**Background**

Small farms and contractors spray steep, wet or scattered plots that a tractor can't reach. They need a battery-powered agricultural quadcopter with folding arms that one person can carry in a van. It is delivered without propellers and packs, which the operator buys.

**Goals**

- Carry 5 L (5 kg) of liquid.
- Spray at least 1 L/min at 3 bar into the rotors' downwash.
- Give short bursts of thrust of at least 1.7 times the take-off weight, for gusts.
- Let the operator unfold the arms and change the packs by hand, without tools.

**Constraints**

- Take-off mass, with liquid, packs and propellers: 15 kg at most.
- Folded, without propellers and packs: within 550 × 550 mm and 600 mm high.
- Propellers: 24 inch, held by M3 screws on circles of 20 and 15 mm. Propellers and packs weigh 2.4 kg together.
- Packs: two six-cell packs of 22.2 V with XT90 plugs, each up to 150 × 60 × 60 mm.
- Guidance: a flight controller of 58 × 40 × 15 mm, and two satellite receivers with compass, 61 mm across and 15 mm high, with a clear view of the sky.
- Landings: twice the take-off weight, on level ground.
- Environment: it flies in its own spray of farm chemicals, and is rinsed with a garden hose after work.
- Volume: 200 a year.
- Selling price: about €7,000. All tooling together: €15,000 at most.

The maker is a small workshop for machining, sheet metal and assembly. Its suppliers cast, forge, mould, form and print metals and plastics, make composites and circuit boards, and stock catalogue parts.

---

**What the air and the ground ask**

At the 15 kg limit, 1.7 times the weight is 250 N, or 62.5 N a rotor. I design every arm for 65 N.

I aim at 13 kg: 5 kg of liquid, 2.4 kg of packs and propellers, and 5.6 kg for the machine. Hover then takes 32 N a rotor. A 24 inch disc of 0.292 m² needs 32^1.5 / √(2 × 1.225 × 0.292) = 214 W of ideal power, or about 305 W at a figure of merit of 0.7. At an estimated 2900 rpm that is 1.0 N m. A landing at the mass limit puts 15 × 9.81 × 2 / 4 = 74 N on each of four feet.

**Spacing the rotors, stacking the load**

The propellers are 610 mm across. A wheelbase of 900 mm would leave 27 mm between neighbouring tips; 1000 mm leaves 97 mm, and I take that.

The tank hangs in the middle, so that its emptying hardly shifts the balance. The packs lie between tank and hub. On top of the hub they would be easy to reach, but their middle would come within about 60 mm of the compasses' height, against 190 mm now.

**Folding past the legs**

Arms that fold down would hang at radius 239. At the pod's height the splayed leg stands at about radius 219, so pod and leg would collide, and the nozzles would point into the tank. The arms therefore fold sideways by 134°, which lays each along a side of the machine. Folded, it measures 463 × 463 mm and stands 530 mm high.

**A joint without play**

At the fold, 65 N bends the arm with 65 × 0.253 = 16 N m. A collar with an M38 × 1.5 thread pulls the halves together. Of 4 N m by hand, an O-ring brake takes about 1; the other 3 N m give just under 500 N at a friction coefficient of 0.15.

Flat faces would gape at 500 N × 18 mm = 9 N m. So a spigot with a taper of 10° a side seats in a matching cone, and the end faces stand 0.5 mm open. I estimate that this holds 25 N m. The 4 mm hinge pin has 0.2 mm of play in the tongue, so the taper alone sets the arm straight. Both halves are turned and milled from 6061.

**Tubes and hub**

The arms are stock carbon tubes, 30 × 27 mm. At the outer clamp's dowel holes the stress is about 26 N m / 790 mm³ = 33 MPa, so stiffness decides. As a plain cantilever at 70 GPa, the rotor rises about 1.5 mm. A 25 × 22 mm tube would rise 2.6 mm.

Each root tube lies in two split clamps 30 mm apart. The outer one carries about 940 N; its two M3 bolts, at 0.6 N m, give about 2 kN. Dowels locate tube, clamps and plates.

The hub plates are 2 mm 6061 sheet, laser-cut. Carbon laminate would save about 0.1 kg, but the price aim favours sheet.

**Motor and controller in one pod**

Controllers in the hub would send three motor phases through every fold. In the pod, only two supply leads and a signal lead pass, through a 19 mm way. The pod is finned 6061 in the rotor's wash, and its finned lid takes the controller's heat through a gap pad.

There are 800 pods a year. A die-casting tool would swallow most of the tooling money, so pods and lids are milled.

I buy the stator and magnet ring of a 6215 motor, 320 rpm/V, which gives 0.030 N m/A:

- Hover's 1.0 N m takes 34 A, under the 40 A and 1.2 N m that it bears continuously.
- At 60 A it gives 1.8 N m, or about 57 N of thrust.
- 65 N takes about 2.0 N m and 68 A; the controller allows 70 A for 3 s.

Two 626 bearings carry the shaft. The bell cap is a fan that draws air up through the winding. Three bullet pins plug the motor into the controller, so a motor is changed without soldering.

**Tank and spray line**

Chemicals and shocks point to polyethylene. A blow mould costs too much for 200 tanks, so the tank is rotationally moulded with a 3 mm wall. It holds about 5.6 L: 6.3 L outside, less 0.22 m² of wall. Its floor slopes to a sump. Metal inserts sit in blind bosses, so no screw pierces the wall.

A bought diaphragm pump of 3 L/min and 4 bar stands in a recess of the tank. It feeds two fan tips under the rear rotors, 707 mm apart, each giving 0.6 L/min at 3 bar.

**Packs by hand**

The packs are strapped to a slotted sheet tray, which slides in two milled rails. A ring-pull plunger locks it: the pin drops 2.8 mm into the rail's foot and lifts 3.5 mm. A ramp raises it as the tray goes home.

**Legs, masts and cover**

The legs are bent 6063-T6 tube, 16 mm with a 1.5 mm wall. The foot stands 132 mm outside the straight part: 74 N × 132 mm / 227 mm³ = 43 MPa.

The satellite receivers stand on 4 mm carbon rods, their tops 135 mm above the arms' axes. The cover is vacuum-formed ASA, since its tool is cheap, and snaps off on four posts.

**Wires and hoses**

Hover takes 4 × 305 W / 0.83 / 22.2 V = 66 A. The controllers limit the supply to 4 × 45 = 180 A, which equals the rating of two XT90 plugs.

Without a fuse a short could start a fire, but a fuse that opened under load would drop the machine. So a slow 150 A fuse sits in each pack's plus lead, just above the plug. It carries 33 A in hover and 90 A at the controllers' limit. If one pack drops out, the other's fuse carries up to 180 A for seconds, 1.2 times its rating, which a slow fuse bears. Its plug bears only 90 A, so a limit for one-pack flight must still be set. A short draws about 22.2 V / 0.02 Ω = 1100 A, by estimate.

Inside each arm the leads run in a braided sleeve with a long coil of slack, since folding draws out 25 mm. The branch hoses run outside the arms and bend with the folds.

**Assembly and service**

1. The power board, clamps and root tubes go on the lower plate; the upper plate closes the hub.
2. Tank, pump, rails and legs are built aside and bolted on as one undercarriage.
3. Each pod is finished on the bench with its harness. The outer arm is pinned on, the harness drawn through it, and the pod clamped and riveted.
4. Masts, nozzles, flight controller, tray and cover follow.

**Check against the brief**

- 5 L: met, about 5.6 L.
- Spray: to be tested. The tips are rated 1.2 L/min at 3 bar, in the rear rotors' wash, but the pump's flow at that pressure isn't known. Under 1 L/min, it needs a larger pump.
- Thrust of 1.7 times the weight: to be tested. It takes 54 N a rotor at 13 kg and 57 N at 13.6 kg, and 60 A gives about 57 N, so little is in hand. At hover's efficiency, 65 N would draw about 48 A from the packs, over the 45 A that each controller allows. If thrust falls short, a stronger motor must go in.
- Hand operation: met for the packs, by ring-pull, straps and plugs; for the arms, only once the bench test below is passed.
- Take-off mass: not shown yet; 13.0 kg by the budget. The pieces may come to 6.2 kg empty, which makes 13.6 kg, within a tenth of the limit; to be weighed.
- Folded size: met, 463 × 463 × 530 mm of 550 × 550 × 600 mm; one person can carry the 6 kg.
- Propellers, packs and guidance: met; both screw circles are there, about 70 mm is free above the tray, and the satellite receivers stand above the propellers.
- Landing: 43 MPa in the legs, or 60 MPa at the bolt's hole, against 170 MPa at yield; the clamps and the tank's inserts are to be tested in drops.
- Rinsing: missed. The pods are gasketed, but the cover is only a hood, open below, over the hub's electronics. A closed housing for them, with sealed ways for the arms' harnesses, the battery leads, the aerials and the cables of the pump, the camera and the satellite receivers, has still to be worked out, and the model doesn't have it. It must pass a hose test before release.
- Chemicals: not shown. Oil-based sprays swell EPDM, so its seals must change, and hoses, cover and lenses need soak tests.
- Price and tooling: not costed; this has to be done before release. Sheet plates, milled pods, the formed cover and the moulded tank serve them.

Weak spots:

- The taper's 25 N m is an estimate. An arm that works loose would drop the machine, so before any flight a joint locked by hand must bear that moment on the bench, and its collar mustn't turn back under long shaking at the rotor's speed.
- The masts ring at an estimated 72 Hz, clear of hover's 48 turns a second but close to the 69 of full thrust, so they need thicker rods; 6 mm, in wider sockets, would give about 160 Hz.
- A short in the rotors' supply opens the packs' fuses, which drops the machine. Short of that, unplugging the packs is the only isolation. The harnesses must first prove not to chafe at the folds.
- A forced fold stop bears only about 160 N at the pod, by estimate; the folded pods still need a rest.

design.py (build123d, millimetres) builds the pieces and their assembly, and ends with product, the parts list, where each made piece names the folder of its shop programs. Its other words: bodies: what moves as one, the first standing still; joins: how the copies of a body hold; joints: a tree, each at 0 in the pose drawn; stops: copies that meet at the end of a range; couples: gears, screws, belts and cables; cables: drawn only; order: each copy with the way it comes from, and how far; show: about six seconds of the product at work; bends: pressed aside as the other moves; carries: the load of its use; yearly: how many are made in a year; spec: the ratings, loads, sizes and flows of such a product; drives: what moves each axis; tools: tool points with their payload; balances: it walks, flies, swims or balances. Part 1 of 4:

FILE: design.py
"""Folding 5 L spraying quadcopter as it is packed: without propellers and flight batteries."""

import math
from functools import cache

from build123d import *


# ---- Layout. Radii run along an arm from the centre; heights count from the arms' axis.
ARM_Z = 395  # arms' axis above the floor
ARM_ANGLES = (135, 225, 315, 45)  # arms 1 and 2 are the front
MAST_ARMS, NOZZLE_ARMS = (0, 1), (2, 3)
ROTOR_R = 500
TUBE_D = 30  # standard 30 mm carbon arm tube
TUBE_BORE = 27
GLUE = 0.1  # play on the diameter of a bonded seat
CLEAR = {2.5: 2.8, 3: 3.4, 4: 4.5}  # clearance holes
SPOT_D = 6.4  # seat of an M3 head
LEAD_IN = 0.4

# ---- Hub
COVER_HALF, COVER_CORNER = 96, 108.5  # centre to a long side and to a corner face, at the rim
COVER_RIM, COVER_TOP = -9, 38
COVER_WALL = 2.2
COVER_DRAFT = 3
COVER_EDGE, COVER_UPRIGHT_R = 4, 5
ARCH_W = 32
LEAD_NOTCH_X, LEAD_NOTCH_W, LEAD_NOTCH_TOP, LEAD_NOTCH_R = 14, 24, 9, 6
LAMP_Y, LAMP_Z, LAMP_D, LAMP_L, LAMP_HOLE = -8, 12, 8, 4, 8.3
LAMP_BED = 0.2  # adhesive under the lamp's rim
PLATE_T, DECK_T = 2, 1.5
PLATE_HALF, PLATE_CORNER = 90, 103
WAIST_AT, WAIST_R = 118, 42  # scallops in the lower plate
BAY_R = 58  # opening in the upper plate, through which the plugs are reached
CLAMP_AT = (68, 98)  # two split clamps on each root tube
CLAMP_W, CLAMP_T, CLAMP_H = 46, 8, 17
CLAMP_BOLT_Y, CLAMP_GAP = 19, 1
DOWEL_D, DOWEL_L, DOWEL_PRESS = 3, 6, 0.02  # a dowel through each clamp's crown ties the tube to the plate
DOWEL_IN_TUBE, DOWEL_IN_PLATE = 3.1, 3.2
POST_X, POST_Y = 76, 24  # the cover's four posts snap into grommets in the upper plate
POST_D, POST_FOOT_D, POST_FOOT_T, POST_H = 12, 16, 2, COVER_TOP - COVER_WALL - CLAMP_H - PLATE_T
POST_NECK, POST_BEAD, POST_TIP = (8.2, -3.6), (9.4, -4.8), (5, -9)  # diameter, and height over the plate
SNAP_HOLE, SNAP_BORE, SNAP_D, SNAP_FLANGE = 12, 8, 16, 2  # standard rubber grommet 12 x 8 for a 2 mm panel
BOARD_T = 1.6
STACK_AT, STACK_LOW, STACK_HIGH, STUD_LOW, STUD_HIGH = 36, 8, 15, 8, 6  # standoffs of power board and deck
POWER_HALF = 42
POWER_Z = -CLAMP_H + STACK_LOW
DECK_Z = POWER_Z + BOARD_T + STACK_HIGH
DECK_HALF, DECK_CORNER = 41, 36
CONTROLLER = (58, 40, 15)
FOAM = (50, 34, 3)
RECEIVER, RECEIVER_Y = (46, 30, 12), 74  # on the upper plate, under the cover
CAMERA, CAMERA_X, CAMERA_LENS_D, CAMERA_LENS_TO = (18, 16, 16), -87, 13, -110  # it looks forward from under the cover's rim
CAMERA_SCREW_X, CAMERA_TAB_T = -69, 1.5
STACK_TURN = 45  # board and deck are turned so that each XT60 socket faces the gap between two arms
SOCKET_AT, XT60 = 25, (16, 15.5, 8)
XT60_NOSE, XT60_BACK = 7.7, 13  # the plug's stroke, and its grip with the sheath over the solder cups
XT60_PINS_AT, XT60_PITCH, XT60_HOLE = SOCKET_AT + 0.6, 7.2, 2.7
BATTERY_PADS, BATTERY_PAD_HOLE = ((-9.5, -31), (-4.5, -22), (4.5, -22), (9.5, -31)), 4.4  # plus and minus of each pack
PUMP_PADS, PUMP_PAD_HOLE, CONTROL_PLUG = ((-27, 2.2), (-27, -2.2)), 1.6, (0, 26)
XT30, XT30_AT, XT30_SKEW = (8, 10.2, 5.2), (-49, 104, -20), -10  # the pump's plug and socket hang beside arm 1
VOLTS = 22.2
AERIALS = ((80, 42, 76), (-80, 42, 240))  # x, y, bearing
AERIAL_HOLE = 6.5  # SMA bulkhead
LEAD_D, LEAD_PITCH, LEAD_SQUEEZE = 4.5, 4.6, 0.5  # battery leads
LEAD_CLAMP, LEAD_CLAMP_AT, LEAD_CLAMP_SPAN = (36, 8, 9), (12, -70), 27
LEAD_INSERT_HOLE = 4  # for an M3 heat-set insert
XT90 = (21, 10, 34)
XT90_AT = ((0.5, -170, -54), (23, -170, -54))
FUSE, FUSE_AT, FUSE_TILT = (9, 12, 41), (-5.5, 8.5, 33.5), 55  # in each pack's plus lead; its lower end counts from the plug

# ---- Fold. Sizes along the arm count from the pin.
FOLD_R, PIN_Y, FOLD_ANGLE = 239, 13.2, 134
PIN_D, PIN_L, PIN_PRESS = 4, 18, 0.01  # the pin's m6 adds 0.004 to 0.012 to its press; it is set with retaining compound
PIN_PLAY = 0.2  # in the tongue, so that the taper and not the pin seats the locked arm
PIN_SEAT_D, PIN_SEAT_Z = 5, PIN_L / 2
LUG_R = 4  # also the distance of the spigot's root from the pin
SLEEVE_D, FLANGE_D = 34, 36
THREAD_D, THREAD_P, THREAD_FROM, THREAD_TO = 38, 1.5, -11, -2  # M38 x 1.5
INNER_FROM, INNER_SEAT, SPIGOT_TO = -44, -13, 12
# The collar wedges the spigot into a seat of the same taper, whose upper and lower flanks carry the arm's bending as a couple.
SPIGOT_D, TAPER, WAY_D = 29, 10, 19  # at the root; degrees a side
FACE_GAP = 0.5  # the end faces stand open, so that all the collar's pull goes into the taper
WAY_EDGE = 1  # chamfers at both ends of the leads' way
RING_GROOVE_D, RING_GROOVE_W, RING = 33.4, 4, (33, 3)  # a greased O-ring, squeezed by a fifth, brakes the collar with 1 N m
RING_BACK = -17.5  # end of the rim that keeps the O-ring in its groove
TONGUE_T, TONGUE_PLAY, SPIGOT_FLAT, SLOT_FLOOR, SLOT_FROM = 9, 0.2, PIN_Y - LUG_R - 0.5, 7.5, -7
THREAD_ROOM = 1  # folded, the tongue's back lies on a ramp at the slot's end, and the outer half clears the thread by this
FLANGE_TO, POCKET_TO, OUTER_SEAT, OUTER_TO = 9, 13.5, 16.5, 47.5
POCKET_CORNER, SEAT_FROM = 2.2, 48  # the seat begins so many degrees from the tongue
SWING_SHIFT, SWING_LESS = 1.6, 0.35  # a second, smaller taper beside the seat lets its far side swing over the spigot
POCKET_EDGE, EDGE_TIP, EDGE_FROM = 0.3, 0.5, 55  # the seat's chamfer ends so many degrees from the tongue
UNDERCUT_D = 33.6  # behind the flange, so that the collar's lip lies flat on it
COLLAR_FROM, COLLAR_TO, COLLAR_RIBS_TO = -17, 11.5, 4
COLLAR_D, COLLAR_RIB_D, COLLAR_RIBS, RIB_R = 41.2, 43.4, 8, 4
COLLAR_BORE, COLLAR_LIP_D, COLLAR_MOUTH = 38.2, 34.2, (39.8, 2)  # the mouth leads the O-ring in
COLLAR_TRAVEL, STOP_WIRE = 33, 1.6  # a wire ring keeps the loose collar on its sleeve
STOP_GROOVE = (COLLAR_TO + COLLAR_TRAVEL, COLLAR_TO + COLLAR_TRAVEL + STOP_WIRE)
INNER_RIVET, OUTER_RIVET = -27, 30
RIVET_D, RIVET_HOLE, RIVET_HEAD, RIVET_SINK = 3.2, 3.3, 6.7, 1
RIVET_L, RIVET_TAIL = 6, 2.5  # ISO 15977 and 15978 blind rivets for a grip up to 3.5; set, the tail stands so far into the tube
RIVET_TOP = SLEEVE_D / 2 - 0.3
ROOT_FROM = 63

# ---- Motor pod. Sizes count from the rotor's axis.
DRUM_R, RING_R = 35.5, 35
POD_BOTTOM, POD_STEP, POD_TOP = -6.5, 1, 11
NOSE_R, NOSE_W, NOSE_SLOPE = 47, 42, 30
SOCKET_FROM, SOCKET_SEAT, SOCKET_R = -87, -40, 16.5  # the socket's round back
FINS, FIN_T, FIN_PITCH, FIN_H, FIN_EDGE = 12, 1.5, 4.5, 24, 2  # along both flanks, above and below a plain band
FIN_BLEND = 8.2  # from the fins' flat tops into the round back
CROSS_RIBS, RIB_RISE, SPINE_W = 3, 1, 2  # the last fins run on over the back, up to a spine
SOCKET_W, SOCKET_H = 37, 2 * (SOCKET_R + RIB_RISE)
FIN_GAP, GROOVE_R, SIDE_BAND_H = FIN_PITCH - FIN_T, SOCKET_R + 0.3, 9
GROOVE_LEANS = (25, 50, 70)  # each groove climbs round the socket on tangents
RIBS_FROM, SOCKET_TO = SOCKET_FROM + (FINS - CROSS_RIBS) * FIN_PITCH, SOCKET_FROM + FINS * FIN_PITCH - FIN_GAP
NECK_FROM, NECK_R = -52, 40  # the band flares into the drum
POD_CORNER = 4.5
EAR_X, EAR_Y, EAR_R, EAR_H, EAR_BLEND = (-79.5, -71), 19.5, 3.7, 12, 4.2
SLIT_W, SLIT_TO = 1.5, -63
POD_RIVET, POD_RIVET_TOP, RIVET_SPOT_D = -61, SOCKET_R - 0.4, 7
POD_BORE, PILOT_PLAY = TUBE_D + 0.04, 0.1
ROOM_R, ROOM_TOP, PASSAGE_D, PASSAGE_Z = 32, 7, 11, 1  # controller's room
LID_SCREW_R, LID_BOSS_R, LID_TAP = 31.5, 4, 7.5
LENS_W, LENS_T, LENS_FROM, LENS_EAR_TO, LENS_EAR_W = 32, 12, 37.5, 41.5, 37
LENS_PLAY = 0.2
LENS_FOOT_FROM, LAMP_WAY_W = 32.2, 24  # the lens's foot leads the light out, and closes the pod's sealing face
PHASE_HOLES, PHASE_HOLE_D = ((23, -13), (23, 0), (23, 13)), 5
BULLET_D, BULLET_SOCKET, BULLET_IN = 3.5, (5, 8.5), 6  # the motor's three pins plug so deep into sockets on the controller
WELL_D, WELL_FLOOR, WELL_BOSS_D, WELL_BOSS_Z = 15, 5.2, 18, 4.2  # the shaft's end turns in a blind well, shut off from the leads
MOTOR_SEAL, SEAL_GROOVE_W, SEAL_GROOVE_H = (34, 1.5), 2, 1.15  # O-ring under the stator carrier
GROMMET_L, GROMMET_LIP, GROMMET_GRIP = 6, 1.2, 0.4  # silicone bushes seal round the leads and pins
ARM_LEADS = ((2.3, -1, 3.6), (-2.3, -1, 3.6), (0, 2.6, 2))  # plus, minus and signal: y, z, diameter
GASKET_T, GASKET_GAP, GASKET_LIP, LID_STOP_D = 1, 0.8, 0.2, 5  # collars on the lid set the gasket's squeeze
LID_TOP, LID_BOTTOM, LID_BOSS_Z, LID_BOSS_D, LID_EDGE = POD_BOTTOM - GASKET_GAP, -14, -16.5, 36, 1.5
LID_FIN_FLOOR, LID_FIN_FROM, LID_FIN_STEP, LID_FIN_GAP = -9, 27, 7.5, 2.5
LID_SLOTS = [quarter + k * LID_FIN_STEP for quarter in (90, 180, 270) for k in range(-4, 5)]
LID_SEAT_Z = -10.5
LENS_TOP = LID_BOTTOM + LENS_T
ESC_Z, ESC_R, ESC_TAB = -5.5, 31, (31.6, 22)
ESC_TOP = ESC_Z + BOARD_T
ESC_SCREWS = ((-3.2, 20.2), (-3.2, -20.2), (19.5, 6.5))  # the board hangs on posts of the pod, its solder side toward the lid
ESC_POST_D, ESC_TAP = 5.5, 6
ESC_PADS, ESC_SIGNAL = ((-22.5, 2.9), (-22.5, -2.9)), (-6.4, -0.8)  # plus, minus and the signal lead's three cores
ESC_PAD_HOLE, RELIEF_D, RELIEF_SINK = 3, 7, 1  # for the supply leads and the phase sockets
HEAT_PAD, HEAT_PAD_X, HEAT_PAD_SINK = (15, 40, 2.5), 9, 0.4

# ---- Motor, 6215 with 24 slots and 28 magnets
STATOR_D, STACK, STACK_Z, SLOTS, POLES = 62, 15, 16.5, 24, 28
COIL_OVER = 3  # the winding stands out beyond the stack
CARRIER_D, CARRIER_FOOT_D, CARRIER_Z, CARRIER_TOP = 36, 40, 10, 34.5
CARRIER_COLUMN_D = CARRIER_D - 0.06  # the stator is bonded on
MOTOR_PCD, MOTOR_TAP = 27.5, 9
SHAFT_D, BEARING_D, BEARING_W, INNER_RING_D = 6, 19, 6, 10.2  # bearing 626
BEARING_TOP, SHOULDER_D = 33, 16.5
JOURNAL_D, BEARING_BORE = SHAFT_D + 0.005, BEARING_D - 0.005  # k5 and K7
BELL_D, BELL_FROM, BELL_SEAM, BELL_TOP, SEAT_Z = 70, 12.5, 33.5, 42, 45
BELL_BORE, BELL_SPIGOT, BELL_WALL_D, BELL_ROOF = 66.8, 1.8, 63, 35.5
BELL_SPIGOT_D = BELL_BORE - 0.06  # the magnet ring is bonded on
BELL_GROOVES, BELL_GROOVE_W, BELL_GROOVE_D = (35.5, 38.7), 1.5, 67
VANES, VANE_T, VANE_FROM, VANE_TOP = 8, 3, 13.5, 40.4  # the cap is a fan, which draws air up through the winding
WINDOW_R, WINDOW_SAW_D = 29, 40  # its outlets are sawn through the grooves, between the vanes
BELL_HUB_D, BELL_LAND_D, BELL_LAND_H = 14, 9.6, 0.5  # the hub's land bears on the bearing's inner ring
SEAT_FOOT_D, SEAT_D = 37, 31
PROP_PCDS, PROP_TAP = (20, 15), 6  # two crosses of M3 holes for the propeller
SHAFT_HEAD_D, SHAFT_HEAD_H, SHAFT_HEAD_ROOM, SHAFT_PRESS = 8.5, 2, 9, 0.015
SHAFT_END, SHAFT_TAP, SHAFT_WASHER = CARRIER_Z + 0.3, 8.5, (3.2, 9, 0.8)  # an M3 screw clamps hub, inner rings and spacer
SPACER_COLLAR = (SHOULDER_D - 0.4, 1, 3)  # diameter, from and to: it centres the inner spacer until the shaft is in

# ---- Legs
LEG_R, LEG_D, LEG_WALL = 155, 16, 1.5
LEG_TOP, KNEE_Z, SPLAY = -20, -140, 28
KNEE_R = 4 * LEG_D  # the tightest bend that T6 tube bears
FOOT_HEAD, FOOT_EDGE = 3, 1.2
SHIN = (ARM_Z + KNEE_Z - (LEG_D / 2 - FOOT_EDGE) * math.sin(math.radians(SPLAY)) - FOOT_EDGE) / math.cos(math.radians(SPLAY)) + FOOT_EDGE - FOOT_HEAD
BAND_R, BAND_BOLT_Y, BAND_EAR_Y, BAND_GAP = 17.5, 19.5, 23.5, 1
BAND_EAR_H, BAND_SEAT, BAND_TAPPED_H = 5.5, 4.5, 7.5
LEG_BAND_W, LEG_SOCKET_D, LEG_SOCKET_TOP, LEG_SOCKET_END, LEG_FLATS = 13, 20.5, -17.5, -46, 19.5
LEG_BOLT_Z, LEG_BOLT_HOLE = -36, 3.2
CROWN_HOLE = 2.5  # an empty pilot hole in the top of each leg band
LEG_XY = LEG_R / math.sqrt(2)

# ---- GPS masts
MAST_R, MAST_CLAMP_W, MAST_CLAMP_T, MAST_CLAMP_H, MAST_BOLT_Y = 178, 42, 6, 18, 18
PLATFORM_L, PLATFORM_T, PLATFORM_CORNER = 20, 1.5, 4  # as wide as the clamp
PLATFORM_TONGUES = (39, 12)  # along the arm, under the foot's screws
FOOT_Z = MAST_CLAMP_H + PLATFORM_T
MAST_FLANGE_D, MAST_FLANGE_T, MAST_SCREW_R, MAST_SCALLOP_R = 30, 2, 12, 7
MAST_BOSS, MAST_SPIGOT = (15, 3.5), (10, 7)  # diameter, and height over the platform
STEM_THREAD_D, STEM_THREAD_P, STEM_FROM, STEM_RELIEF = 6, 1, 20, (4.6, 2)  # M6
GRIP_D, GRIP_FROM, GRIP_TO = 14, 23.3, 33  # the knurled sleeve is the stem's lock nut: it sets the puck's heading
GRIP_SEAT, GRIP_SKIRT_D = FOOT_Z + MAST_SPIGOT[1], MAST_SPIGOT[0] + 0.5
MAST_CONE_D, MAST_TIP_D, MAST_CONE_FROM, MAST_CONE_TO = 13, 7, GRIP_TO + 0.4, 46
ROD_D, ROD_FROM, ROD_TO = 4, 35, 117
MAST_HEAD_Z, MAST_HEAD_H, MAST_DISC_D, MAST_DISC_T = 110, 10, 34, 2
PUCK_D, PUCK_H, PUCK_CROWN_D = 61, 15, 44

# ---- Tank. Heights count from its top.
TANK_Z = -109
TANK_W, TANK_L, TANK_H, TANK_CREASE = 176, 264, 161, -70
TANK_WALL, TANK_EDGE, TANK_LIP = 3, 9, 4
BULGE_W, BULGE_L, BULGE_TOP, BULGE_CREASE = 246, 92, -16, -65
SUMP_W, SUMP_L = 76, 90
SPOUT_W, SPOUT_TO, SPOUT_DEPTH = 70, 229, (-62, -32)
RIB_X, RIB_W, RIB_DEPTH = 46, 12, 6.5
RECESS_W, RECESS_BACK, RECESS_TOP = 66, -56, -93
FILLER_Y, FILLER_D, FILLER_P, FILLER_H = 194, 48, 2, 16  # M48 x 2
FILLER_HOLE, FILLER_BORE, FILLER_FLANGE_D, FILLER_RELIEF_D, FILLER_RELIEF = 44, 39, 52, 45, (1.5, 4.5)
FILLER_SPIGOT_D = FILLER_HOLE - 0.2
CAP_D, CAP_H, CAP_ROOF, CAP_EDGE, CAP_THREAD = 58, 18, 2.5, 1.5, 11
CAP_SEAL_T, CAP_FLUTE_R = 2, 5
CAP_VENT_D, CAP_VENT_R, VENT_VALVE_D, VENT_STEM_D = 1.5, 3.5, 12, 2.5  # an umbrella valve lets air in and no liquid out
OUTLET_Y, OUTLET_HOLE, OUTLET_D, OUTLET_H = 16, 22, 32, 10
OUTLET_SPIGOT_D = OUTLET_HOLE - 0.2
G38_D, G38_P = 16.66, 1.337  # G3/8 pipe thread
INSERT_D, INSERT_P, INSERT_L, INSERT_FLANGE_D = 6.5, 0.8, 8, 10  # self-tapping M4 inserts in blind bosses
INSERT_PROUD = 1  # their flanges stand on the wall, so that every screw clamps metal to metal
INSERT_PIN, INSERT_PILOT = (5.5, 10), 5.8  # a pin in the mould forms each boss, which is drilled to size
SUMP_INSERTS = ((-18, -24), (18, -24))
TANK_FLOAT, TANK_WASHER, SPACER_D = 2, (4.3, 12, 1), 10  # slots and wide holes take up the moulding's scatter
HANGER_X, HANGER_SLEEVE_D, HANGER_H = 72, 21, 18
HANGER_ARM_L, HANGER_ARM_W, HANGER_ARM_H, HANGER_STEP = 15, 12, 10, 20  # the arm steps down to the pad beside the tank
PAD_L, PAD_W, PAD_T, PAD_CORNER = 34, 26, 4, 3  # the hanger's pad on the tank
HANGER_EAR, HANGER_EAR_W, HANGER_SCREW_Y, HANGER_SCREW_PITCH = 17.5, 10, 14, 9

# ---- Battery tray. It slides out toward -y in two rails; a ring-pull plunger at its corner locks it.
RAIL_SCREWS_Y, RAIL_SCREW_L = (-LEG_XY, 56), 16
RAIL_HOLE = 6  # the rails are set to the tray before their screws are drawn up
RAIL_IN, RAIL_OUT, RAIL_H, RAIL_SHORT = 3, 9, 11.5, 6.5  # from the screws' line; the rail ends so far short of each screw
RAIL_FOOT_X, RAIL_FOOT_Y, RAIL_FOOT_T = (-7, 15.5), (-12, 12.5), 3  # from its screw
RAMP_H, RAMP_ANGLE = 2.6, 30  # the foot's end lifts the plunger as the tray is pushed home
TRAY_W, TRAY_FROM, TRAY_TO, TRAY_T, TRAY_LIFT = 156, -120, 52, 1.5, 8
TRAY_PLAY = 0.3  # over the plate, and at each of its edges
TRAY_FRONT_W, TRAY_CORNER = 178, 4  # the wider front butts the rails' ends
TRAY_SHOULDER = RAIL_SCREWS_Y[0] + RAIL_SHORT
TRAY_ROWS, TRAY_SLOTS, TRAY_PITCH, TRAY_SLOT = (-83, -44, -5, 34), 22, 6, (24, 3)
LOOP_X, LOOP_Y, LOOP_D, LOOP_RIM = 17.5, -112, 25, 3  # two finger loops
CUT_OUT_X, CUT_OUT_Y, CUT_OUT = 53, -109, (34, 13)
STRAP_Y, STRAP_X, STRAP_W, STRAP_T = (-65, 20), 71, 20, 1.2
LATCH_X, LATCH_Y, LATCH_HOLE = 82.5, -114, 4.5
PLUNGER_D, PLUNGER_P, PLUNGER_FROM, PLUNGER_TO = 8, 0.75, -4.3, 7.5  # M8 x 0.75; heights count from the tray's underside
PLUNGER_PIN_D, PLUNGER_TRAVEL, PLUNGER_HEAD, PLUNGER_EYE_D, PLUNGER_NUT = 4, 3.5, (5.5, 5), 2.2, (10, 2)
PULL_RING_D, PULL_RING_WIRE = 15, 1.3
TOP_INSERTS = [(sx * HANGER_X, y) for y in (*RAIL_SCREWS_Y, LEG_XY) for sx in (-1, 1)]

# ---- Pump and liquid path
PUMP_Y, PUMP_Z, PORT_Y, PORT_X = -89, -270, -16, 39
PUMP_FEET = [(sx * 26.5, z) for z in (17, 28) for sx in (-1, 1)]
PUMP_BACK, PUMP_FOOT_T = 25, 6
PUMP_SCREWS = ((-18, 18), (18, 18), (-16, 0), (16, 0), (-17, -19), (17, -19), (0, -17))
BRACKET_T, BRACKET_W, BRACKET_TO, BRACKET_TOP = 3, 62, -4, 33
HOSE_D, HOSE_BORE, BRANCH_D, BRANCH_BORE = 12, 8, 8, 5
TEE_R, TEE_Z, TEE_HALF, TEE_DROP = 130, -26, 24, 22
ELBOW_DROP, ELBOW_REACH, ELBOW_STUB, ELBOW_BORE = 14, 26, 8, 9
CLIP_R, CLIP_W, CLIP_LUG, CLIP_HOSE_Z, CLIP_SCREW_Z = 325, 7, 10, -30, -21
MOUNT_D, MOUNT_T, MOUNT_PCD, MOUNT_SOCKET_D, MOUNT_END, MOUNT_TAP = 34, 3, 26.5, 19, -66, 6
DROP_D, DROP_BORE, DROP_FROM, DROP_TO = 16, 14, -36, -175
DROP_SLOT, DROP_SLOT_Z, NOZZLE_SCREW_Z, NOZZLE_SCREW_HOLE = (28, 9), -84, -168, 2.4
DROP_BEND_R, DROP_BEND_Z, DROP_ANGLES, DROP_RUN = 35, -99, (50, 27), 18
VALVE_Z, VALVE_ANGLES, NOZZLE_CAP_Z = -195, (145, -110), -215
UNION_L = 36

BOTTOM = (Align.CENTER, Align.CENTER, Align.MIN)
TOP = (Align.CENTER, Align.CENTER, Align.MAX)


# ================================================================ sketches

def lathe_profile(points, about="Z"):
    """Half section through (radius, position) points, to revolve about Z or X."""
    with BuildSketch(Plane.XZ if about == "Z" else Plane.XY) as half:
        with BuildLine():
            Polyline(*[p if about == "Z" else p[::-1] for p in points], close=True)
        make_face()
    return half.sketch


def octagon(half, corner):
    """Square with its corners cut off, by the distances of its sides from the centre."""
    with BuildSketch() as outline:
        Rectangle(2 * half, 2 * half)
        Rectangle(2 * corner, 2 * corner, rotation=45, mode=Mode.INTERSECT)
    return outline.sketch


def inside_corners(sketch):
    """The vertices at which a cutter leaves its radius."""
    probes = [Vector(0.2, 0).rotate(Axis.Z, 10 * k + 5) for k in range(36)]
    return [v for face in sketch.faces() for v in face.vertices() if sum(face.is_inside(Vector(v) + p) for p in probes) > 19]


def around(radius, count, start=0, side=0):
    """Points at even angles round the origin."""
    return [tuple(Vector(radius, side).rotate(Axis.Z, start + 360 * k / count))[:2] for k in range(count)]


CLAMP_BOLTS = [p for r in CLAMP_AT for side in (-CLAMP_BOLT_Y, CLAMP_BOLT_Y) for p in around(r, 4, 45, side)]
STACK_POSTS = around(STACK_AT, 4, STACK_TURN)
DOWELS = [p for r in CLAMP_AT for p in around(r, 4, 45)]
POSTS = [(sx * POST_X, sy * POST_Y) for sx in (-1, 1) for sy in (-1, 1)]
LEAD_CLAMP_SCREWS = [(LEAD_CLAMP_AT[0] + side * LEAD_CLAMP_SPAN / 2, LEAD_CLAMP_AT[1]) for side in (-1, 1)]
LID_SCREWS = around(LID_SCREW_R, 4, 45)
MOTOR_SCREWS = around(MOTOR_PCD / 2, 4, 45)
MOUNT_SCREWS = around(MOUNT_PCD / 2, 4, 45)
PROP_HOLES = around(PROP_PCDS[0] / 2, 4) + around(PROP_PCDS[1] / 2, 4, 45)
EAR_SCREWS = [(x, side * EAR_Y) for side in (-1, 1) for x in EAR_X]


# ================================================================ hub

def cover_form(inset, rim=COVER_RIM):
    """The cover's solid form, set in by a wall's thickness."""
    lean = math.tan(math.radians(COVER_DRAFT))
    with BuildPart() as form:
        for z in (rim, COVER_TOP - inset):
            less = inset + (z - COVER_RIM) * lean
            with BuildSketch(Plane.XY.offset(z)):
                add(octagon(COVER_HALF - less, COVER_CORNER - less))
        loft(ruled=True)
        fillet([e for e in form.edges() if abs(e.tangent_at(0.5).Z) > 0.9], COVER_UPRIGHT_R - inset)
        fillet(form.faces().sort_by(Axis.Z)[-1].edges(), COVER_EDGE - inset)
    return form.part


def make_cover():
    with BuildPart() as cover:
        add(cover_form(0))
        add(cover_form(COVER_WALL, COVER_RIM - 1), mode=Mode.SUBTRACT)
        for angle in (45, -45):  # arches over the root tubes
            with BuildSketch(Plane.YZ.rotated((0, 0, angle))):
                Circle(ARCH_W / 2)
                Rectangle(ARCH_W, ARCH_W, align=(Align.CENTER, Align.MAX))
            extrude(amount=COVER_CORNER + 2, both=True, mode=Mode.SUBTRACT)
        with BuildSketch(Plane.XZ.offset(COVER_HALF - 8)):  # way out for the battery leads
            with Locations((LEAD_NOTCH_X, LEAD_NOTCH_TOP)):
                RectangleRounded(LEAD_NOTCH_W, 30, LEAD_NOTCH_R, align=(Align.CENTER, Align.MAX))
        extrude(amount=10, mode=Mode.SUBTRACT)
        with BuildSketch(Plane.YZ.offset(COVER_HALF - 8)):
            with Locations((LAMP_Y, LAMP_Z)):
                Circle(LAMP_HOLE / 2)
        extrude(amount=10, mode=Mode.SUBTRACT)
    return cover.part


def make_cover_post():
    """Its foot is cemented to the cover's roof while it stands in its grommet; the bead goes in and out by hand."""
    body, foot, under = POST_D / 2, POST_FOOT_D / 2, POST_H - POST_FOOT_T
    with BuildPart() as post:
        revolve(lathe_profile([(0, POST_TIP[1]), *[(d / 2, z) for d, z in (POST_TIP, POST_BEAD, POST_NECK)], (POST_NECK[0] / 2, SNAP_FLANGE),
                               (body, SNAP_FLANGE), (body, under), (foot, under), (foot, POST_H), (0, POST_H)]), axis=Axis.Z)
    return post.part


def make_lower_plate():
    with BuildPart() as plate:
        with BuildSketch() as outline:
            add(octagon(PLATE_HALF, PLATE_CORNER))
            with PolarLocations(WAIST_AT, 4):
                Circle(WAIST_R, mode=Mode.SUBTRACT)
            fillet(outline.vertices(), 4)
            with Locations(*CLAMP_BOLTS, *STACK_POSTS, (CAMERA_SCREW_X, 0)):
                Circle(CLEAR[3] / 2, mode=Mode.SUBTRACT)
            with Locations(*DOWELS):
                Circle(DOWEL_IN_PLATE / 2, mode=Mode.SUBTRACT)
            with Locations(*[a[:2] for a in AERIALS]):
                Circle(AERIAL_HOLE / 2, mode=Mode.SUBTRACT)
        extrude(amount=PLATE_T)
    return plate.part


def make_upper_plate():
    with BuildPart() as plate:
        with BuildSketch() as outline:
            add(octagon(PLATE_HALF, PLATE_CORNER))
            fillet(outline.vertices(), 4)
            Circle(BAY_R, mode=Mode.SUBTRACT)
            with Locations(*CLAMP_BOLTS, *LEAD_CLAMP_SCREWS):
                Circle(CLEAR[3] / 2, mode=Mode.SUBTRACT)
            with Locations(*DOWELS):
                Circle(DOWEL_IN_PLATE / 2, mode=Mode.SUBTRACT)
            with Locations(*POSTS):
                Circle(SNAP_HOLE / 2, mode=Mode.SUBTRACT)
        extrude(amount=PLATE_T)
    return plate.part


def make_deck():
    with BuildPart() as deck:
        with BuildSketch() as outline:
            add(octagon(DECK_HALF, DECK_CORNER))
            fillet(outline.vertices(), 4)
            with Locations(*around(STACK_AT, 4)):
                Circle(CLEAR[3] / 2, mode=Mode.SUBTRACT)
        extrude(amount=DECK_T)
    return deck.part


def make_lead_clamp():
    """Squeezes the four battery leads against the upper plate."""
    with BuildPart() as clamp:
        with BuildSketch():
            RectangleRounded(*LEAD_CLAMP[:2], 2)
        extrude(amount=-LEAD_CLAMP[2])
        Box(4 * LEAD_PITCH + 0.2, LEAD_CLAMP[1], LEAD_D - LEAD_SQUEEZE, align=TOP, mode=Mode.SUBTRACT)
        with GridLocations(LEAD_CLAMP_SPAN, 0, 2, 1):
            Hole(LEAD_INSERT_HOLE / 2)
    return clamp.part


def clamp_section(width, height):
    """Half of a flat-backed split clamp on an arm tube."""
    with BuildSketch() as section:
        with Locations((0, CLAMP_GAP / 2)):
            RectangleRounded(width, height - CLAMP_GAP / 2, 1, align=(Align.CENTER, Align.MIN))
        Circle(TUBE_D / 2, mode=Mode.SUBTRACT)
    return section.sketch


def make_root_clamp():
    with BuildPart() as clamp:
        extrude(Plane.YZ * clamp_section(CLAMP_W, CLAMP_H), amount=CLAMP_T / 2, dir=(1, 0, 0), both=True)
        with Locations((0, -CLAMP_BOLT_Y, CLAMP_H), (0, CLAMP_BOLT_Y, CLAMP_H)):
            Hole(CLEAR[3] / 2)
        Hole((DOWEL_D - DOWEL_PRESS) / 2)
    return clamp.part


def power_board_outline():
    return octagon(POWER_HALF, POWER_HALF)


def make_power_board():
    with BuildPart() as board:
        with BuildSketch():
            add(power_board_outline())
            with Locations(*around(STACK_AT, 4)):
                Circle(1.6, mode=Mode.SUBTRACT)
            with Locations(*BATTERY_PADS):
                Circle(BATTERY_PAD_HOLE / 2, mode=Mode.SUBTRACT)
            with Locations(*PUMP_PADS):
                Circle(PUMP_PAD_HOLE / 2, mode=Mode.SUBTRACT)
            with Locations(*[spot for side in (-1, 1) for spot in around(XT60_PINS_AT, 4, 45, side * XT60_PITCH / 2)]):
                Circle(XT60_HOLE / 2, mode=Mode.SUBTRACT)
        extrude(amount=BOARD_T)
    return board.part


# ================================================================ arms and folds

ROOT_L = FOLD_R + INNER_SEAT - ROOT_FROM
OUTER_FROM = FOLD_R + OUTER_SEAT
OUTER_L = ROTOR_R + SOCKET_SEAT - OUTER_FROM
ROOT_HOLES = (FOLD_R + INNER_RIVET - ROOT_FROM,)
OUTER_HOLES = (OUTER_RIVET - OUTER_SEAT, ROTOR_R + POD_RIVET - OUTER_FROM)


def arm_tube(length, rivets, dowels=()):
    """Stock carbon tube, cut to length and drilled in one jig, so that all its holes lie in line."""
    with BuildPart() as tube:
        with BuildSketch(Plane.YZ):
            Circle(TUBE_D / 2)
            Circle(TUBE_BORE / 2, mode=Mode.SUBTRACT)
        extrude(amount=length)
        with Locations(*[(x, 0, 0) for x in rivets]):
            Cylinder(RIVET_HOLE / 2, TUBE_D, align=BOTTOM, mode=Mode.SUBTRACT)
        for x in dowels:
            with Locations((x, 0, 0)):
                Hole(DOWEL_IN_TUBE / 2)
    return tube.part


def make_root_tube():
    return arm_tube(ROOT_L, ROOT_HOLES, [r - ROOT_FROM for r in CLAMP_AT])


def make_outer_tube():
    return arm_tube(OUTER_L, OUTER_HOLES)


SEAT_R = (TUBE_D + GLUE) / 2
RING_AT = THREAD_FROM - RING_GROOVE_W / 2


def rivet_seat(x):
    """Countersunk hole for a flush rivet in the top of a sleeve."""
    with BuildPart() as seat:
        with Locations((x, 0, 0)):
            add(Solid.revolve(lathe_profile([(0, 0), (RIVET_HOLE / 2, 0), (RIVET_HOLE / 2, RIVET_TOP - RIVET_SINK + 0.03),
                                             (RIVET_HEAD / 2 + 1.73, RIVET_TOP + 1), (0, RIVET_TOP + 1)]).face(), 360, Axis.Z))
    return seat.part


def tongue_slot():
    with BuildSketch() as slot:
        with Locations((SLOT_FROM, 0)):
            RectangleRounded(SPIGOT_TO + POCKET_CORNER - SLOT_FROM, TONGUE_T + TONGUE_PLAY, POCKET_CORNER, align=(Align.MIN, Align.CENTER))
    return slot.sketch


MOUTH_AT = LUG_R + FACE_GAP


def taper_r(x):
    """The radius of the spigot, and of its seat."""
    return SPIGOT_D / 2 - (x - LUG_R) * math.tan(math.radians(TAPER))


def folded(x, y):
    """Where a point of the outer half lies when the arm is folded; y counts from the pin."""
    return tuple(Vector(0, PIN_Y) + Vector(x, y).rotate(Axis.Z, FOLD_ANGLE))[:2]


RAMP = (1, 12)  # from and to, along the tongue's back


def make_inner_hinge():
    sleeve, land, crest, tip = SLEEVE_D / 2, FLANGE_D / 2, THREAD_D / 2, SPIGOT_TO - LEAD_IN
    with BuildPart() as half:
        revolve(lathe_profile([
            (SEAT_R + LEAD_IN, INNER_FROM), (sleeve - LEAD_IN, INNER_FROM), (sleeve, INNER_FROM + LEAD_IN),
            (sleeve, RING_BACK), (land, RING_BACK), (land, THREAD_FROM - RING_GROOVE_W), (RING_GROOVE_D / 2, THREAD_FROM - RING_GROOVE_W), (RING_GROOVE_D / 2, THREAD_FROM),
            (crest, THREAD_FROM), (crest, THREAD_TO - 1), (land, THREAD_TO), (land, LUG_R), (SPIGOT_D / 2, LUG_R), (taper_r(tip), tip),
            (taper_r(tip) - LEAD_IN, SPIGOT_TO), (WAY_D / 2 + WAY_EDGE, SPIGOT_TO), (WAY_D / 2, SPIGOT_TO - WAY_EDGE),
            (WAY_D / 2, INNER_SEAT + WAY_EDGE), (WAY_D / 2 + WAY_EDGE, INNER_SEAT), (SEAT_R, INNER_SEAT), (SEAT_R, INNER_FROM + LEAD_IN)], "X"), axis=Axis.X)
        with BuildSketch():  # flat on the folding side, rounded lugs, and the spigot cut back beside them
            with BuildLine():
                Polyline((0, PIN_Y + LUG_R), (RING_BACK - 1, PIN_Y + LUG_R), (RING_BACK - 1, crest + 1), (SPIGOT_TO + 1, crest + 1),
                         (SPIGOT_TO + 1, SPIGOT_FLAT), (LUG_R, SPIGOT_FLAT), (LUG_R, PIN_Y))
                CenterArc((0, PIN_Y), LUG_R, 0, 90)
            make_face()
        extrude(amount=crest, both=True, mode=Mode.SUBTRACT)
        extrude(Plane.XZ.offset(-SLOT_FLOOR) * tongue_slot(), amount=crest, dir=(0, 1, 0), mode=Mode.SUBTRACT)
        with BuildSketch():  # the ramp that stops the fold, in the solid metal under the flat
            Polygon(*[folded(x, LUG_R) for x in RAMP], *[folded(x, 0) for x in RAMP[::-1]], align=None)
        extrude(amount=(TONGUE_T + TONGUE_PLAY) / 2, both=True, mode=Mode.SUBTRACT)
        with Locations((0, PIN_Y, PIN_SEAT_Z)):
            Cylinder(PIN_SEAT_D / 2, crest, align=BOTTOM, mode=Mode.SUBTRACT)
            Hole((PIN_D - PIN_PRESS) / 2)
        add(rivet_seat(INNER_RIVET), mode=Mode.SUBTRACT)
    return half.part


def outer_hinge_pocket():
    """The straight pocket from which the seat is cut: wider on both sides of the tongue's rib, which is left standing in it."""
    wide = taper_r(MOUTH_AT) + 0.1
    with BuildSketch() as pocket:
        Circle(wide)
        with Locations(((wide - POCKET_CORNER) * math.cos(math.radians(SEAT_FROM)) - POCKET_CORNER, 0)):
            Rectangle(FLANGE_D, FLANGE_D, align=(Align.MIN, Align.CENTER), mode=Mode.INTERSECT)
        with Locations((PIN_Y - LUG_R, 0)):
            Rectangle(FLANGE_D, TONGUE_T, align=(Align.MIN, Align.CENTER), mode=Mode.SUBTRACT)
        fillet([v for v in pocket.vertices() if abs(v.Y) > TONGUE_T or v.X > PIN_Y], POCKET_CORNER)
        with BuildSketch():
            Circle(taper_r(POCKET_TO))
            with Locations((PIN_Y - LUG_R, 0)):
                Rectangle(FLANGE_D, FLANGE_D, align=(Align.MAX, Align.CENTER), mode=Mode.INTERSECT)
    return pocket.sketch


# Beside the tongue the flange is cut back to this line, which lies over the inner half's flat when the arm is folded
FOLD_FACE = [(x, PIN_Y + (LUG_R + THREAD_ROOM - x * math.sin(math.radians(FOLD_ANGLE))) / math.cos(math.radians(FOLD_ANGLE))) for x in (MOUTH_AT, 3 * LUG_R)]
MOUTH_EDGES = ((taper_r(MOUTH_AT), MOUTH_AT, POCKET_EDGE), (WAY_D / 2, POCKET_TO, WAY_EDGE))  # radius, place and size of the milled chamfers

def make_outer_hinge():
    sleeve, flange, groove = SLEEVE_D / 2, FLANGE_D / 2, (SLEEVE_D - STOP_WIRE) / 2
    with BuildPart() as half:
        revolve(lathe_profile([
            (WAY_D / 2, -LUG_R), (flange, -LUG_R), (flange, FLANGE_TO), (UNDERCUT_D / 2, FLANGE_TO), (UNDERCUT_D / 2, FLANGE_TO + STOP_WIRE),
            (sleeve, FLANGE_TO + STOP_WIRE), (sleeve, STOP_GROOVE[0]), (groove, STOP_GROOVE[0]),
            (groove, STOP_GROOVE[1]), (sleeve, STOP_GROOVE[1]), (sleeve, OUTER_TO - LEAD_IN), (sleeve - LEAD_IN, OUTER_TO),
            (SEAT_R + LEAD_IN, OUTER_TO), (SEAT_R, OUTER_TO - LEAD_IN), (SEAT_R, OUTER_SEAT),
            (WAY_D / 2 + WAY_EDGE, OUTER_SEAT), (WAY_D / 2, OUTER_SEAT - WAY_EDGE)], "X"), axis=Axis.X)
        with BuildSketch(Plane.YZ.offset(MOUTH_AT)):  # end face round the tongue
            Circle(flange + 1)
            with Locations((PIN_Y - LUG_R, 0)):
                Rectangle(FLANGE_D, TONGUE_T, align=(Align.MIN, Align.CENTER), mode=Mode.SUBTRACT)
        extrude(amount=-LUG_R - MOUTH_AT, mode=Mode.SUBTRACT)
        for shift, less in ((0, 0), (SWING_SHIFT, SWING_LESS)):  # the tapered seat, and the room for its swing
            taper = lathe_profile([(1, MOUTH_AT), *[(taper_r(x) - less, x) for x in (MOUTH_AT, POCKET_TO)], (1, POCKET_TO)], "X")
            revolve(Pos(0, -shift, 0) * taper.rotate(Axis.X, SEAT_FROM), axis=Axis((0, -shift, 0), (1, 0, 0)), revolution_arc=360 - 2 * SEAT_FROM, mode=Mode.SUBTRACT)
        extrude(Plane.YZ.offset(MOUTH_AT) * outer_hinge_pocket(), amount=POCKET_TO - MOUTH_AT, dir=(1, 0, 0), mode=Mode.SUBTRACT)
        for r, x, size in MOUTH_EDGES:
            path, reach = r - EDGE_TIP, size + EDGE_TIP
            edge = lathe_profile([(path, x), (path + reach, x), (path, x + reach)], "X")
            revolve(edge.rotate(Axis.X, EDGE_FROM), axis=Axis.X, revolution_arc=360 - 2 * EDGE_FROM, mode=Mode.SUBTRACT)
            with Locations(*[Rot(angle, 0, 0) * Pos(x, path, 0) * Rot(0, 90, 0) for angle in (-EDGE_FROM, EDGE_FROM)]):  # run-outs
                Cone(reach, 0.1, reach - 0.1, align=BOTTOM, mode=Mode.SUBTRACT)
        with BuildSketch():  # the tongue's round end, and its flat back, which lands on the ramp
            with Locations((0, PIN_Y + LUG_R)):
                Rectangle(FLANGE_TO + 1, LUG_R, align=Align.MIN)
            with Locations((0, PIN_Y)):
                Rectangle(2 * LUG_R, 3 * LUG_R, align=(Align.MAX, Align.CENTER))
                Circle(LUG_R, mode=Mode.SUBTRACT)
        extrude(amount=TONGUE_T, both=True, mode=Mode.SUBTRACT)
        for side in (-1, 1):  # room for the thread
            with BuildSketch(Plane.XY.offset(side * TONGUE_T / 2)):
                Polygon(*FOLD_FACE, (MOUTH_AT, FOLD_FACE[1][1]), align=None)
            extrude(amount=flange, dir=(0, 0, side), mode=Mode.SUBTRACT)
        with Locations((0, PIN_Y, 0)):
            Cylinder((PIN_D + PIN_PLAY) / 2, TONGUE_T, mode=Mode.SUBTRACT)
        add(rivet_seat(OUTER_RIVET), mode=Mode.SUBTRACT)
    return half.part


def collar_ribs():
    with BuildSketch() as ribs:
        Circle(COLLAR_D / 2)
        with PolarLocations(COLLAR_RIB_D / 2 - RIB_R, COLLAR_RIBS, 22.5):
            Circle(RIB_R)
        fillet(inside_corners(ribs.sketch_local), POD_CORNER)
    return ribs.sketch


COLLAR_THREAD = (THREAD_FROM, THREAD_TO + 1)


def make_lock_collar():
    body, bore = COLLAR_D / 2, COLLAR_BORE / 2
    with BuildPart() as collar:
        extrude(Plane.YZ.offset(COLLAR_FROM) * collar_ribs(), amount=COLLAR_RIBS_TO - COLLAR_FROM, dir=(1, 0, 0))
        with BuildSketch(Plane.YZ.offset(COLLAR_RIBS_TO)):
            Circle(body)
        extrude(amount=COLLAR_TO - COLLAR_RIBS_TO)
        chamfer(collar.faces().sort_by(Axis.X)[-1].edges(), 1)
        revolve(lathe_profile([(body - 0.4, COLLAR_FROM), (body + 1.6, COLLAR_FROM + 2), (body + 1.6, COLLAR_FROM)], "X"), axis=Axis.X, mode=Mode.SUBTRACT)
        revolve(lathe_profile([
            (0, COLLAR_FROM), (COLLAR_MOUTH[0] / 2, COLLAR_FROM), (bore, COLLAR_FROM + COLLAR_MOUTH[1]), (bore, COLLAR_THREAD[0]), (THREAD_D / 2, COLLAR_THREAD[0]),
            (THREAD_D / 2, COLLAR_THREAD[1]), (bore, COLLAR_THREAD[1]), (bore, FLANGE_TO), (COLLAR_LIP_D / 2, FLANGE_TO),
            (COLLAR_LIP_D / 2, COLLAR_TO), (0, COLLAR_TO)], "X"), axis=Axis.X, mode=Mode.SUBTRACT)
    return collar.part


# ================================================================ motor pod

@cache
def pod_outline(radius, neck=True):
    """Drum and nose from above, with the neck that flares out of the tube socket."""
    with BuildSketch() as outline:
        Rectangle(NOSE_R, NOSE_W, align=(Align.MIN, Align.CENTER))
        Circle(NOSE_R, mode=Mode.INTERSECT)
        fillet([v for v in outline.vertices() if v.X > RING_R and abs(v.Y) > 1], 2)
        Circle(radius)
        if neck:
            step = DRUM_R - radius
            Rectangle(-NECK_FROM, SOCKET_W - 2 * step, align=(Align.MAX, Align.CENTER))
            fillet([v for v in outline.vertices() if NECK_FROM < v.X < 0 and abs(v.Y) > 1], NECK_R + step)
        fillet([v for v in inside_corners(outline.sketch_local) if v.X > 0], POD_CORNER)
    return outline.sketch


@cache
def pod_room():
    with BuildSketch() as room:
        Circle(ROOM_R)
        with Locations(*LID_SCREWS):
            Circle(LID_BOSS_R, mode=Mode.SUBTRACT)
        fillet([v for v in room.vertices() if abs(v.Y) > 1], POD_CORNER)
    return room.sketch


def controller_posts():
    with BuildSketch() as posts:
        with Locations(*ESC_SCREWS):
            Circle(ESC_POST_D / 2)
    return posts.sketch


def well_boss():
    with BuildSketch() as boss:
        Circle(WELL_BOSS_D / 2)
    return boss.sketch


def socket_outline():
    """The tube socket from above, with a round ear for each clamp screw."""
    with BuildSketch() as outline:
        with Locations((SOCKET_FROM, 0)):
            Rectangle(SOCKET_TO - SOCKET_FROM, SOCKET_W, align=(Align.MIN, Align.CENTER))
        with Locations(*EAR_SCREWS):
            Circle(EAR_R)
        offset(amount=EAR_BLEND)  # out and back: it rounds the hollows beside the ears
        offset(amount=-EAR_BLEND)
    return outline.sketch


def socket_section(rise=0, width=SOCKET_W):
    """The round back between the flat tops of the fins; the cross ribs rise over it."""
    with BuildSketch() as section:
        Circle(SOCKET_R + rise)
        RectangleRounded(width, FIN_H + 2 * rise, FIN_EDGE)
        fillet(inside_corners(section.sketch_local), FIN_BLEND)
    return section.sketch


def groove_y(z, lean):
    """How far from the middle a tangent to the socket's wall lies at a height."""
    return (GROOVE_R - z * math.sin(math.radians(lean))) / math.cos(math.radians(lean))


def fin_groove(floor):
    """What is cut away between two fins: on both sides, from the floor up round the socket's wall to the spine."""
    with BuildPart() as groove:
        for z, y, lean in [*[(floor, groove_y(floor, lean), lean) for lean in GROOVE_LEANS], (GROOVE_R, SPINE_W / 2, 0)]:
            with BuildSketch(Plane.XY.offset(z)):
                with Locations((0, y + SOCKET_W / 2)):
                    SlotOverall(SOCKET_W, FIN_GAP, rotation=90)
            extrude(amount=(SOCKET_H / 2 + 1 - z) / math.cos(math.radians(lean)), dir=Vector(0, 0, 1).rotate(Axis.X, lean))
        mirror(about=Plane.XZ)
        mirror(about=Plane.XY)
    return groove.part


EAR_GROOVES, SIDE_GROOVES = range(5), range(5, FINS - 1)
FIN_GROOVES = ((EAR_GROOVES, EAR_H / 2), (SIDE_GROOVES, SIDE_BAND_H / 2))  # and their floors


def groove_x(k):
    return SOCKET_FROM + FIN_T + FIN_GAP / 2 + k * FIN_PITCH


def lens_outline(play=0.0):
    """The lens's window, with two ears that keep it in."""
    with BuildSketch() as outline:
        with Locations((LENS_FROM - play, 0)):
            Rectangle(NOSE_R, LENS_W + 2 * play, align=(Align.MIN, Align.CENTER))
        with Locations(((LENS_FROM + LENS_EAR_TO) / 2, 0)):
            SlotOverall(LENS_EAR_W + 2 * play, LENS_EAR_TO - LENS_FROM + 2 * play, rotation=90)
    return outline.sketch


def lamp_seat():
    """The seat of the lens and of its foot, which reaches in to the board's lamps."""
    with BuildSketch() as seat:
        add(lens_outline(LENS_PLAY))
        Rectangle(NOSE_R, LAMP_WAY_W, align=(Align.MIN, Align.CENTER))
    return seat.sketch


def nose_drop(radius):
    """How far the nose has sloped down toward the lamp."""
    return (radius - DRUM_R) * math.tan(math.radians(NOSE_SLOPE))


def make_pod():
    length = SOCKET_TO - SOCKET_FROM
    with BuildPart() as pod:
        extrude(Plane.XY.offset(POD_BOTTOM) * pod_outline(DRUM_R), amount=POD_STEP - POD_BOTTOM)
        extrude(Plane.XY.offset(POD_STEP) * pod_outline(RING_R), amount=POD_TOP - POD_STEP)
        slope = lathe_profile([(DRUM_R, POD_TOP), (NOSE_R + 1, POD_TOP - nose_drop(NOSE_R + 1)), (NOSE_R + 1, POD_TOP)])
        revolve(slope.rotate(Axis.Z, -60), axis=Axis.Z, revolution_arc=120, mode=Mode.SUBTRACT)
        extrude(Plane.YZ.offset(SOCKET_FROM) * socket_section(), amount=RIBS_FROM - SOCKET_FROM, dir=(1, 0, 0))  # tube socket
        extrude(Plane.YZ.offset(RIBS_FROM) * socket_section(RIB_RISE), amount=SOCKET_TO - RIBS_FROM, dir=(1, 0, 0))  # cross ribs
        extrude(socket_outline(), amount=EAR_H / 2, dir=(0, 0, 1), both=True)
        for grooves, floor in FIN_GROOVES:  # cooling fins
            with Locations(*[(groove_x(k), 0, 0) for k in grooves]):
                add(fin_groove(floor), mode=Mode.SUBTRACT)
        for side in (-1, 1):
            with BuildSketch(Plane.XY.offset(side * EAR_H / 2)):
                with Locations(*EAR_SCREWS):
                    Circle(SPOT_D / 2)
            extrude(amount=side * SOCKET_H / 2, mode=Mode.SUBTRACT)
        with Locations(*EAR_SCREWS):
            Cylinder(CLEAR[3] / 2, EAR_H, align=BOTTOM, mode=Mode.SUBTRACT)
            Cylinder(1.5, EAR_H, align=TOP, mode=Mode.SUBTRACT)
        with Locations((SLIT_TO, 0, 0)):
            Box(length, 2 * SOCKET_W, SLIT_W, align=(Align.MAX, Align.CENTER, Align.CENTER), mode=Mode.SUBTRACT)
        revolve(lathe_profile([(0, SOCKET_FROM), (POD_BORE / 2 + LEAD_IN, SOCKET_FROM), (POD_BORE / 2, SOCKET_FROM + LEAD_IN),
                               (POD_BORE / 2, SOCKET_SEAT), (0, SOCKET_SEAT)], "X"), axis=Axis.X, mode=Mode.SUBTRACT)
        with Locations((POD_RIVET, 0, SOCKET_R)):
            CounterBoreHole(RIVET_HOLE / 2, RIVET_SPOT_D / 2, SOCKET_R - POD_RIVET_TOP, SOCKET_R)
        extrude(Plane.XY.offset(POD_BOTTOM) * pod_room(), amount=ROOM_TOP - POD_BOTTOM, mode=Mode.SUBTRACT)
        with BuildSketch(Plane.YZ.offset(SOCKET_SEAT)):  # way for the leads
            with Locations((0, PASSAGE_Z)):
                Circle(PASSAGE_D / 2)
        extrude(amount=12, mode=Mode.SUBTRACT)
        extrude(Plane.XY.offset(POD_BOTTOM) * lamp_seat(), amount=LENS_TOP - POD_BOTTOM, mode=Mode.SUBTRACT)
        extrude(Plane.XY.offset(ESC_TOP) * controller_posts(), amount=ROOM_TOP - ESC_TOP)
        extrude(Plane.XY.offset(WELL_BOSS_Z) * well_boss(), amount=ROOM_TOP - WELL_BOSS_Z)
        with Locations(*[(x, y, ESC_TOP) for x, y in ESC_SCREWS]):
            Cylinder(1.25, ESC_TAP, align=BOTTOM, mode=Mode.SUBTRACT)
        with Locations((0, 0, CARRIER_Z)):  # pilot for the stator carrier
            Cylinder((CARRIER_FOOT_D + PILOT_PLAY) / 2, POD_TOP, align=BOTTOM, mode=Mode.SUBTRACT)
        with Locations((0, 0, CARRIER_Z - SEAL_GROOVE_H)):
            add(sleeve(sum(MOTOR_SEAL) - SEAL_GROOVE_W, sum(MOTOR_SEAL) + SEAL_GROOVE_W, SEAL_GROOVE_H), mode=Mode.SUBTRACT)
        with Locations((0, 0, POD_TOP)):
            Hole(WELL_D / 2, POD_TOP - WELL_FLOOR)
            with Locations(*MOTOR_SCREWS):
                Hole(CLEAR[4] / 2)
            with Locations(*PHASE_HOLES):
                Hole(PHASE_HOLE_D / 2)
        with Locations(*[(x, y, POD_BOTTOM) for x, y in LID_SCREWS]):
            Cylinder(1.5, LID_TAP, align=BOTTOM, mode=Mode.SUBTRACT)
    return pod.part


def heat_pad_seat():
    with BuildSketch() as seat:
        with Locations((HEAT_PAD_X, 0)):
            RectangleRounded(HEAT_PAD[0] + 0.4, HEAT_PAD[1] + 0.4, POCKET_CORNER)
    return seat.sketch


def solder_reliefs():
    """Room under the controller's soldered leads and sockets."""
    with BuildSketch() as reliefs:
        with Locations(*PHASE_HOLES):
            Circle(RELIEF_D / 2)
        with Locations((ESC_PADS[0][0], 0)):
            SlotCenterToCenter(2 * ESC_PADS[0][1], RELIEF_D, rotation=90)
    return reliefs.sketch


def lid_screw_seats():
    with BuildSketch() as seats:
        with PolarLocations(LID_SCREW_R + 3, 4, 45):
            SlotCenterToCenter(6, SPOT_D)
    return seats.sketch


def make_pod_lid():
    with BuildPart() as lid:
        extrude(Plane.XY.offset(LID_BOTTOM) * pod_outline(DRUM_R, False), amount=LID_TOP - LID_BOTTOM)
        chamfer(lid.faces().sort_by(Axis.Z)[0].edges(), LID_EDGE)
        extrude(Plane.XY.offset(LID_BOTTOM) * lens_outline(LENS_PLAY), amount=LENS_T, mode=Mode.SUBTRACT)
        with Locations((0, 0, LID_BOSS_Z)):  # seat of the nozzle mount
            Cylinder(LID_BOSS_D / 2, LID_BOTTOM - LID_BOSS_Z, align=BOTTOM)
        with BuildSketch(Plane.XY.offset(LID_FIN_FLOOR)):
            with Locations(*[Rot(0, 0, angle) * Pos(LID_FIN_FROM + 7, 0) for angle in LID_SLOTS]):
                SlotCenterToCenter(14, LID_FIN_GAP)
        extrude(amount=LID_BOTTOM - LID_FIN_FLOOR, mode=Mode.SUBTRACT)
        extrude(Plane.XY.offset(LID_SEAT_Z) * lid_screw_seats(), amount=LID_BOTTOM - LID_SEAT_Z, mode=Mode.SUBTRACT)
        with Locations(*[(x, y, POD_BOTTOM) for x, y in LID_SCREWS]):
            Cylinder(LID_STOP_D / 2, GASKET_GAP, align=TOP)
            Hole(CLEAR[3] / 2)
        extrude(Plane.XY.offset(LID_TOP) * heat_pad_seat(), amount=-HEAT_PAD_SINK, mode=Mode.SUBTRACT)
        extrude(Plane.XY.offset(LID_TOP) * solder_reliefs(), amount=-RELIEF_SINK, mode=Mode.SUBTRACT)
        with Locations(*[(x, y, LID_BOSS_Z) for x, y in MOUNT_SCREWS]):
            Cylinder(1.5, MOUNT_TAP, align=BOTTOM, mode=Mode.SUBTRACT)
    return lid.part


def make_pod_gasket():
    with BuildPart() as gasket:
        with BuildSketch():
            add(pod_outline(DRUM_R, False))
            add(pod_room(), mode=Mode.SUBTRACT)
            add(lens_outline(-GASKET_LIP), mode=Mode.SUBTRACT)
            with Locations(*LID_SCREWS):
                Circle(LID_STOP_D / 2 + 0.1, mode=Mode.SUBTRACT)
        extrude(amount=GASKET_T)
    return gasket.part


LENS_STEP = POD_BOTTOM - LID_BOTTOM


def lens_plan():
    """The lens with its foot, from above."""
    with BuildSketch() as plan:
        add(lens_outline())
        with Locations((LENS_FOOT_FROM, 0)):
            Rectangle(NOSE_R, LAMP_WAY_W - 2 * LENS_PLAY, align=(Align.MIN, Align.CENTER))
        Circle(NOSE_R, mode=Mode.INTERSECT)
    return plan.sketch


def make_pod_lens():
    """Bonded into the pod with its foot flush with the sealing face, so that the gasket is squeezed all round."""
    with BuildPart() as lens:
        extrude(lens_plan(), amount=LENS_T)
        Box(LENS_FROM, LENS_W, LENS_STEP, align=(Align.MIN, Align.CENTER, Align.MIN), mode=Mode.SUBTRACT)
    return lens.part


def esc_outline():
    with BuildSketch() as outline:
        Circle(ESC_R)
        Rectangle(*ESC_TAB, align=(Align.MIN, Align.CENTER))
        with Locations(*LID_SCREWS):
            Circle(LID_BOSS_R + 2.5, mode=Mode.SUBTRACT)
        fillet(inside_corners(outline.sketch_local), 1)
    return outline.sketch


def make_speed_controller():
    with BuildPart() as board:
        with BuildSketch():
            add(esc_outline())
            with Locations(*ESC_SCREWS):
                Circle(1.35, mode=Mode.SUBTRACT)
            with Locations(*ESC_PADS, *PHASE_HOLES):
                Circle(ESC_PAD_HOLE / 2, mode=Mode.SUBTRACT)
        extrude(amount=BOARD_T)
    return board.part


# ================================================================ motor

def make_stator_carrier():
    foot, column, bore = CARRIER_FOOT_D / 2, CARRIER_COLUMN_D / 2, BEARING_BORE / 2
    with BuildPart() as carrier:
        revolve(lathe_profile([
            (bore + 0.3, CARRIER_Z), (foot - 0.3, CARRIER_Z), (foot, CARRIER_Z + 0.3), (foot, STACK_Z), (column, STACK_Z), (column, CARRIER_TOP - 1),
            (column - 1, CARRIER_TOP), (SHOULDER_D / 2, CARRIER_TOP), (SHOULDER_D / 2, BEARING_TOP), (bore, BEARING_TOP), (bore, CARRIER_Z + 0.3)]), axis=Axis.Z)
        with Locations(*[(x, y, CARRIER_Z) for x, y in MOTOR_SCREWS]):
            Cylinder(2, MOTOR_TAP, align=BOTTOM, mode=Mode.SUBTRACT)
    return carrier.part


def sleeve(bore, outside, length):
    with BuildPart() as ring:
        Cylinder(outside / 2, length, align=BOTTOM)
        Hole(bore / 2)
    return ring.part


BEARING_SPACER = (SHOULDER_D, BEARING_D - 0.1, BEARING_TOP - CARRIER_Z - 2 * BEARING_W)
ROTOR_SPACER = (SHAFT_D + 0.1, 9, BEARING_SPACER[2])


def make_bearing_spacer():
    return sleeve(*BEARING_SPACER)


def make_rotor_spacer():
    """Between the inner rings: it takes the force past the balls when the shaft is pressed in."""
    d, low, high = SPACER_COLLAR
    with BuildPart() as spacer:
        add(sleeve(*ROTOR_SPACER))
        with Locations((0, 0, low)):
            add(sleeve(ROTOR_SPACER[0], d, high - low))
    return spacer.part
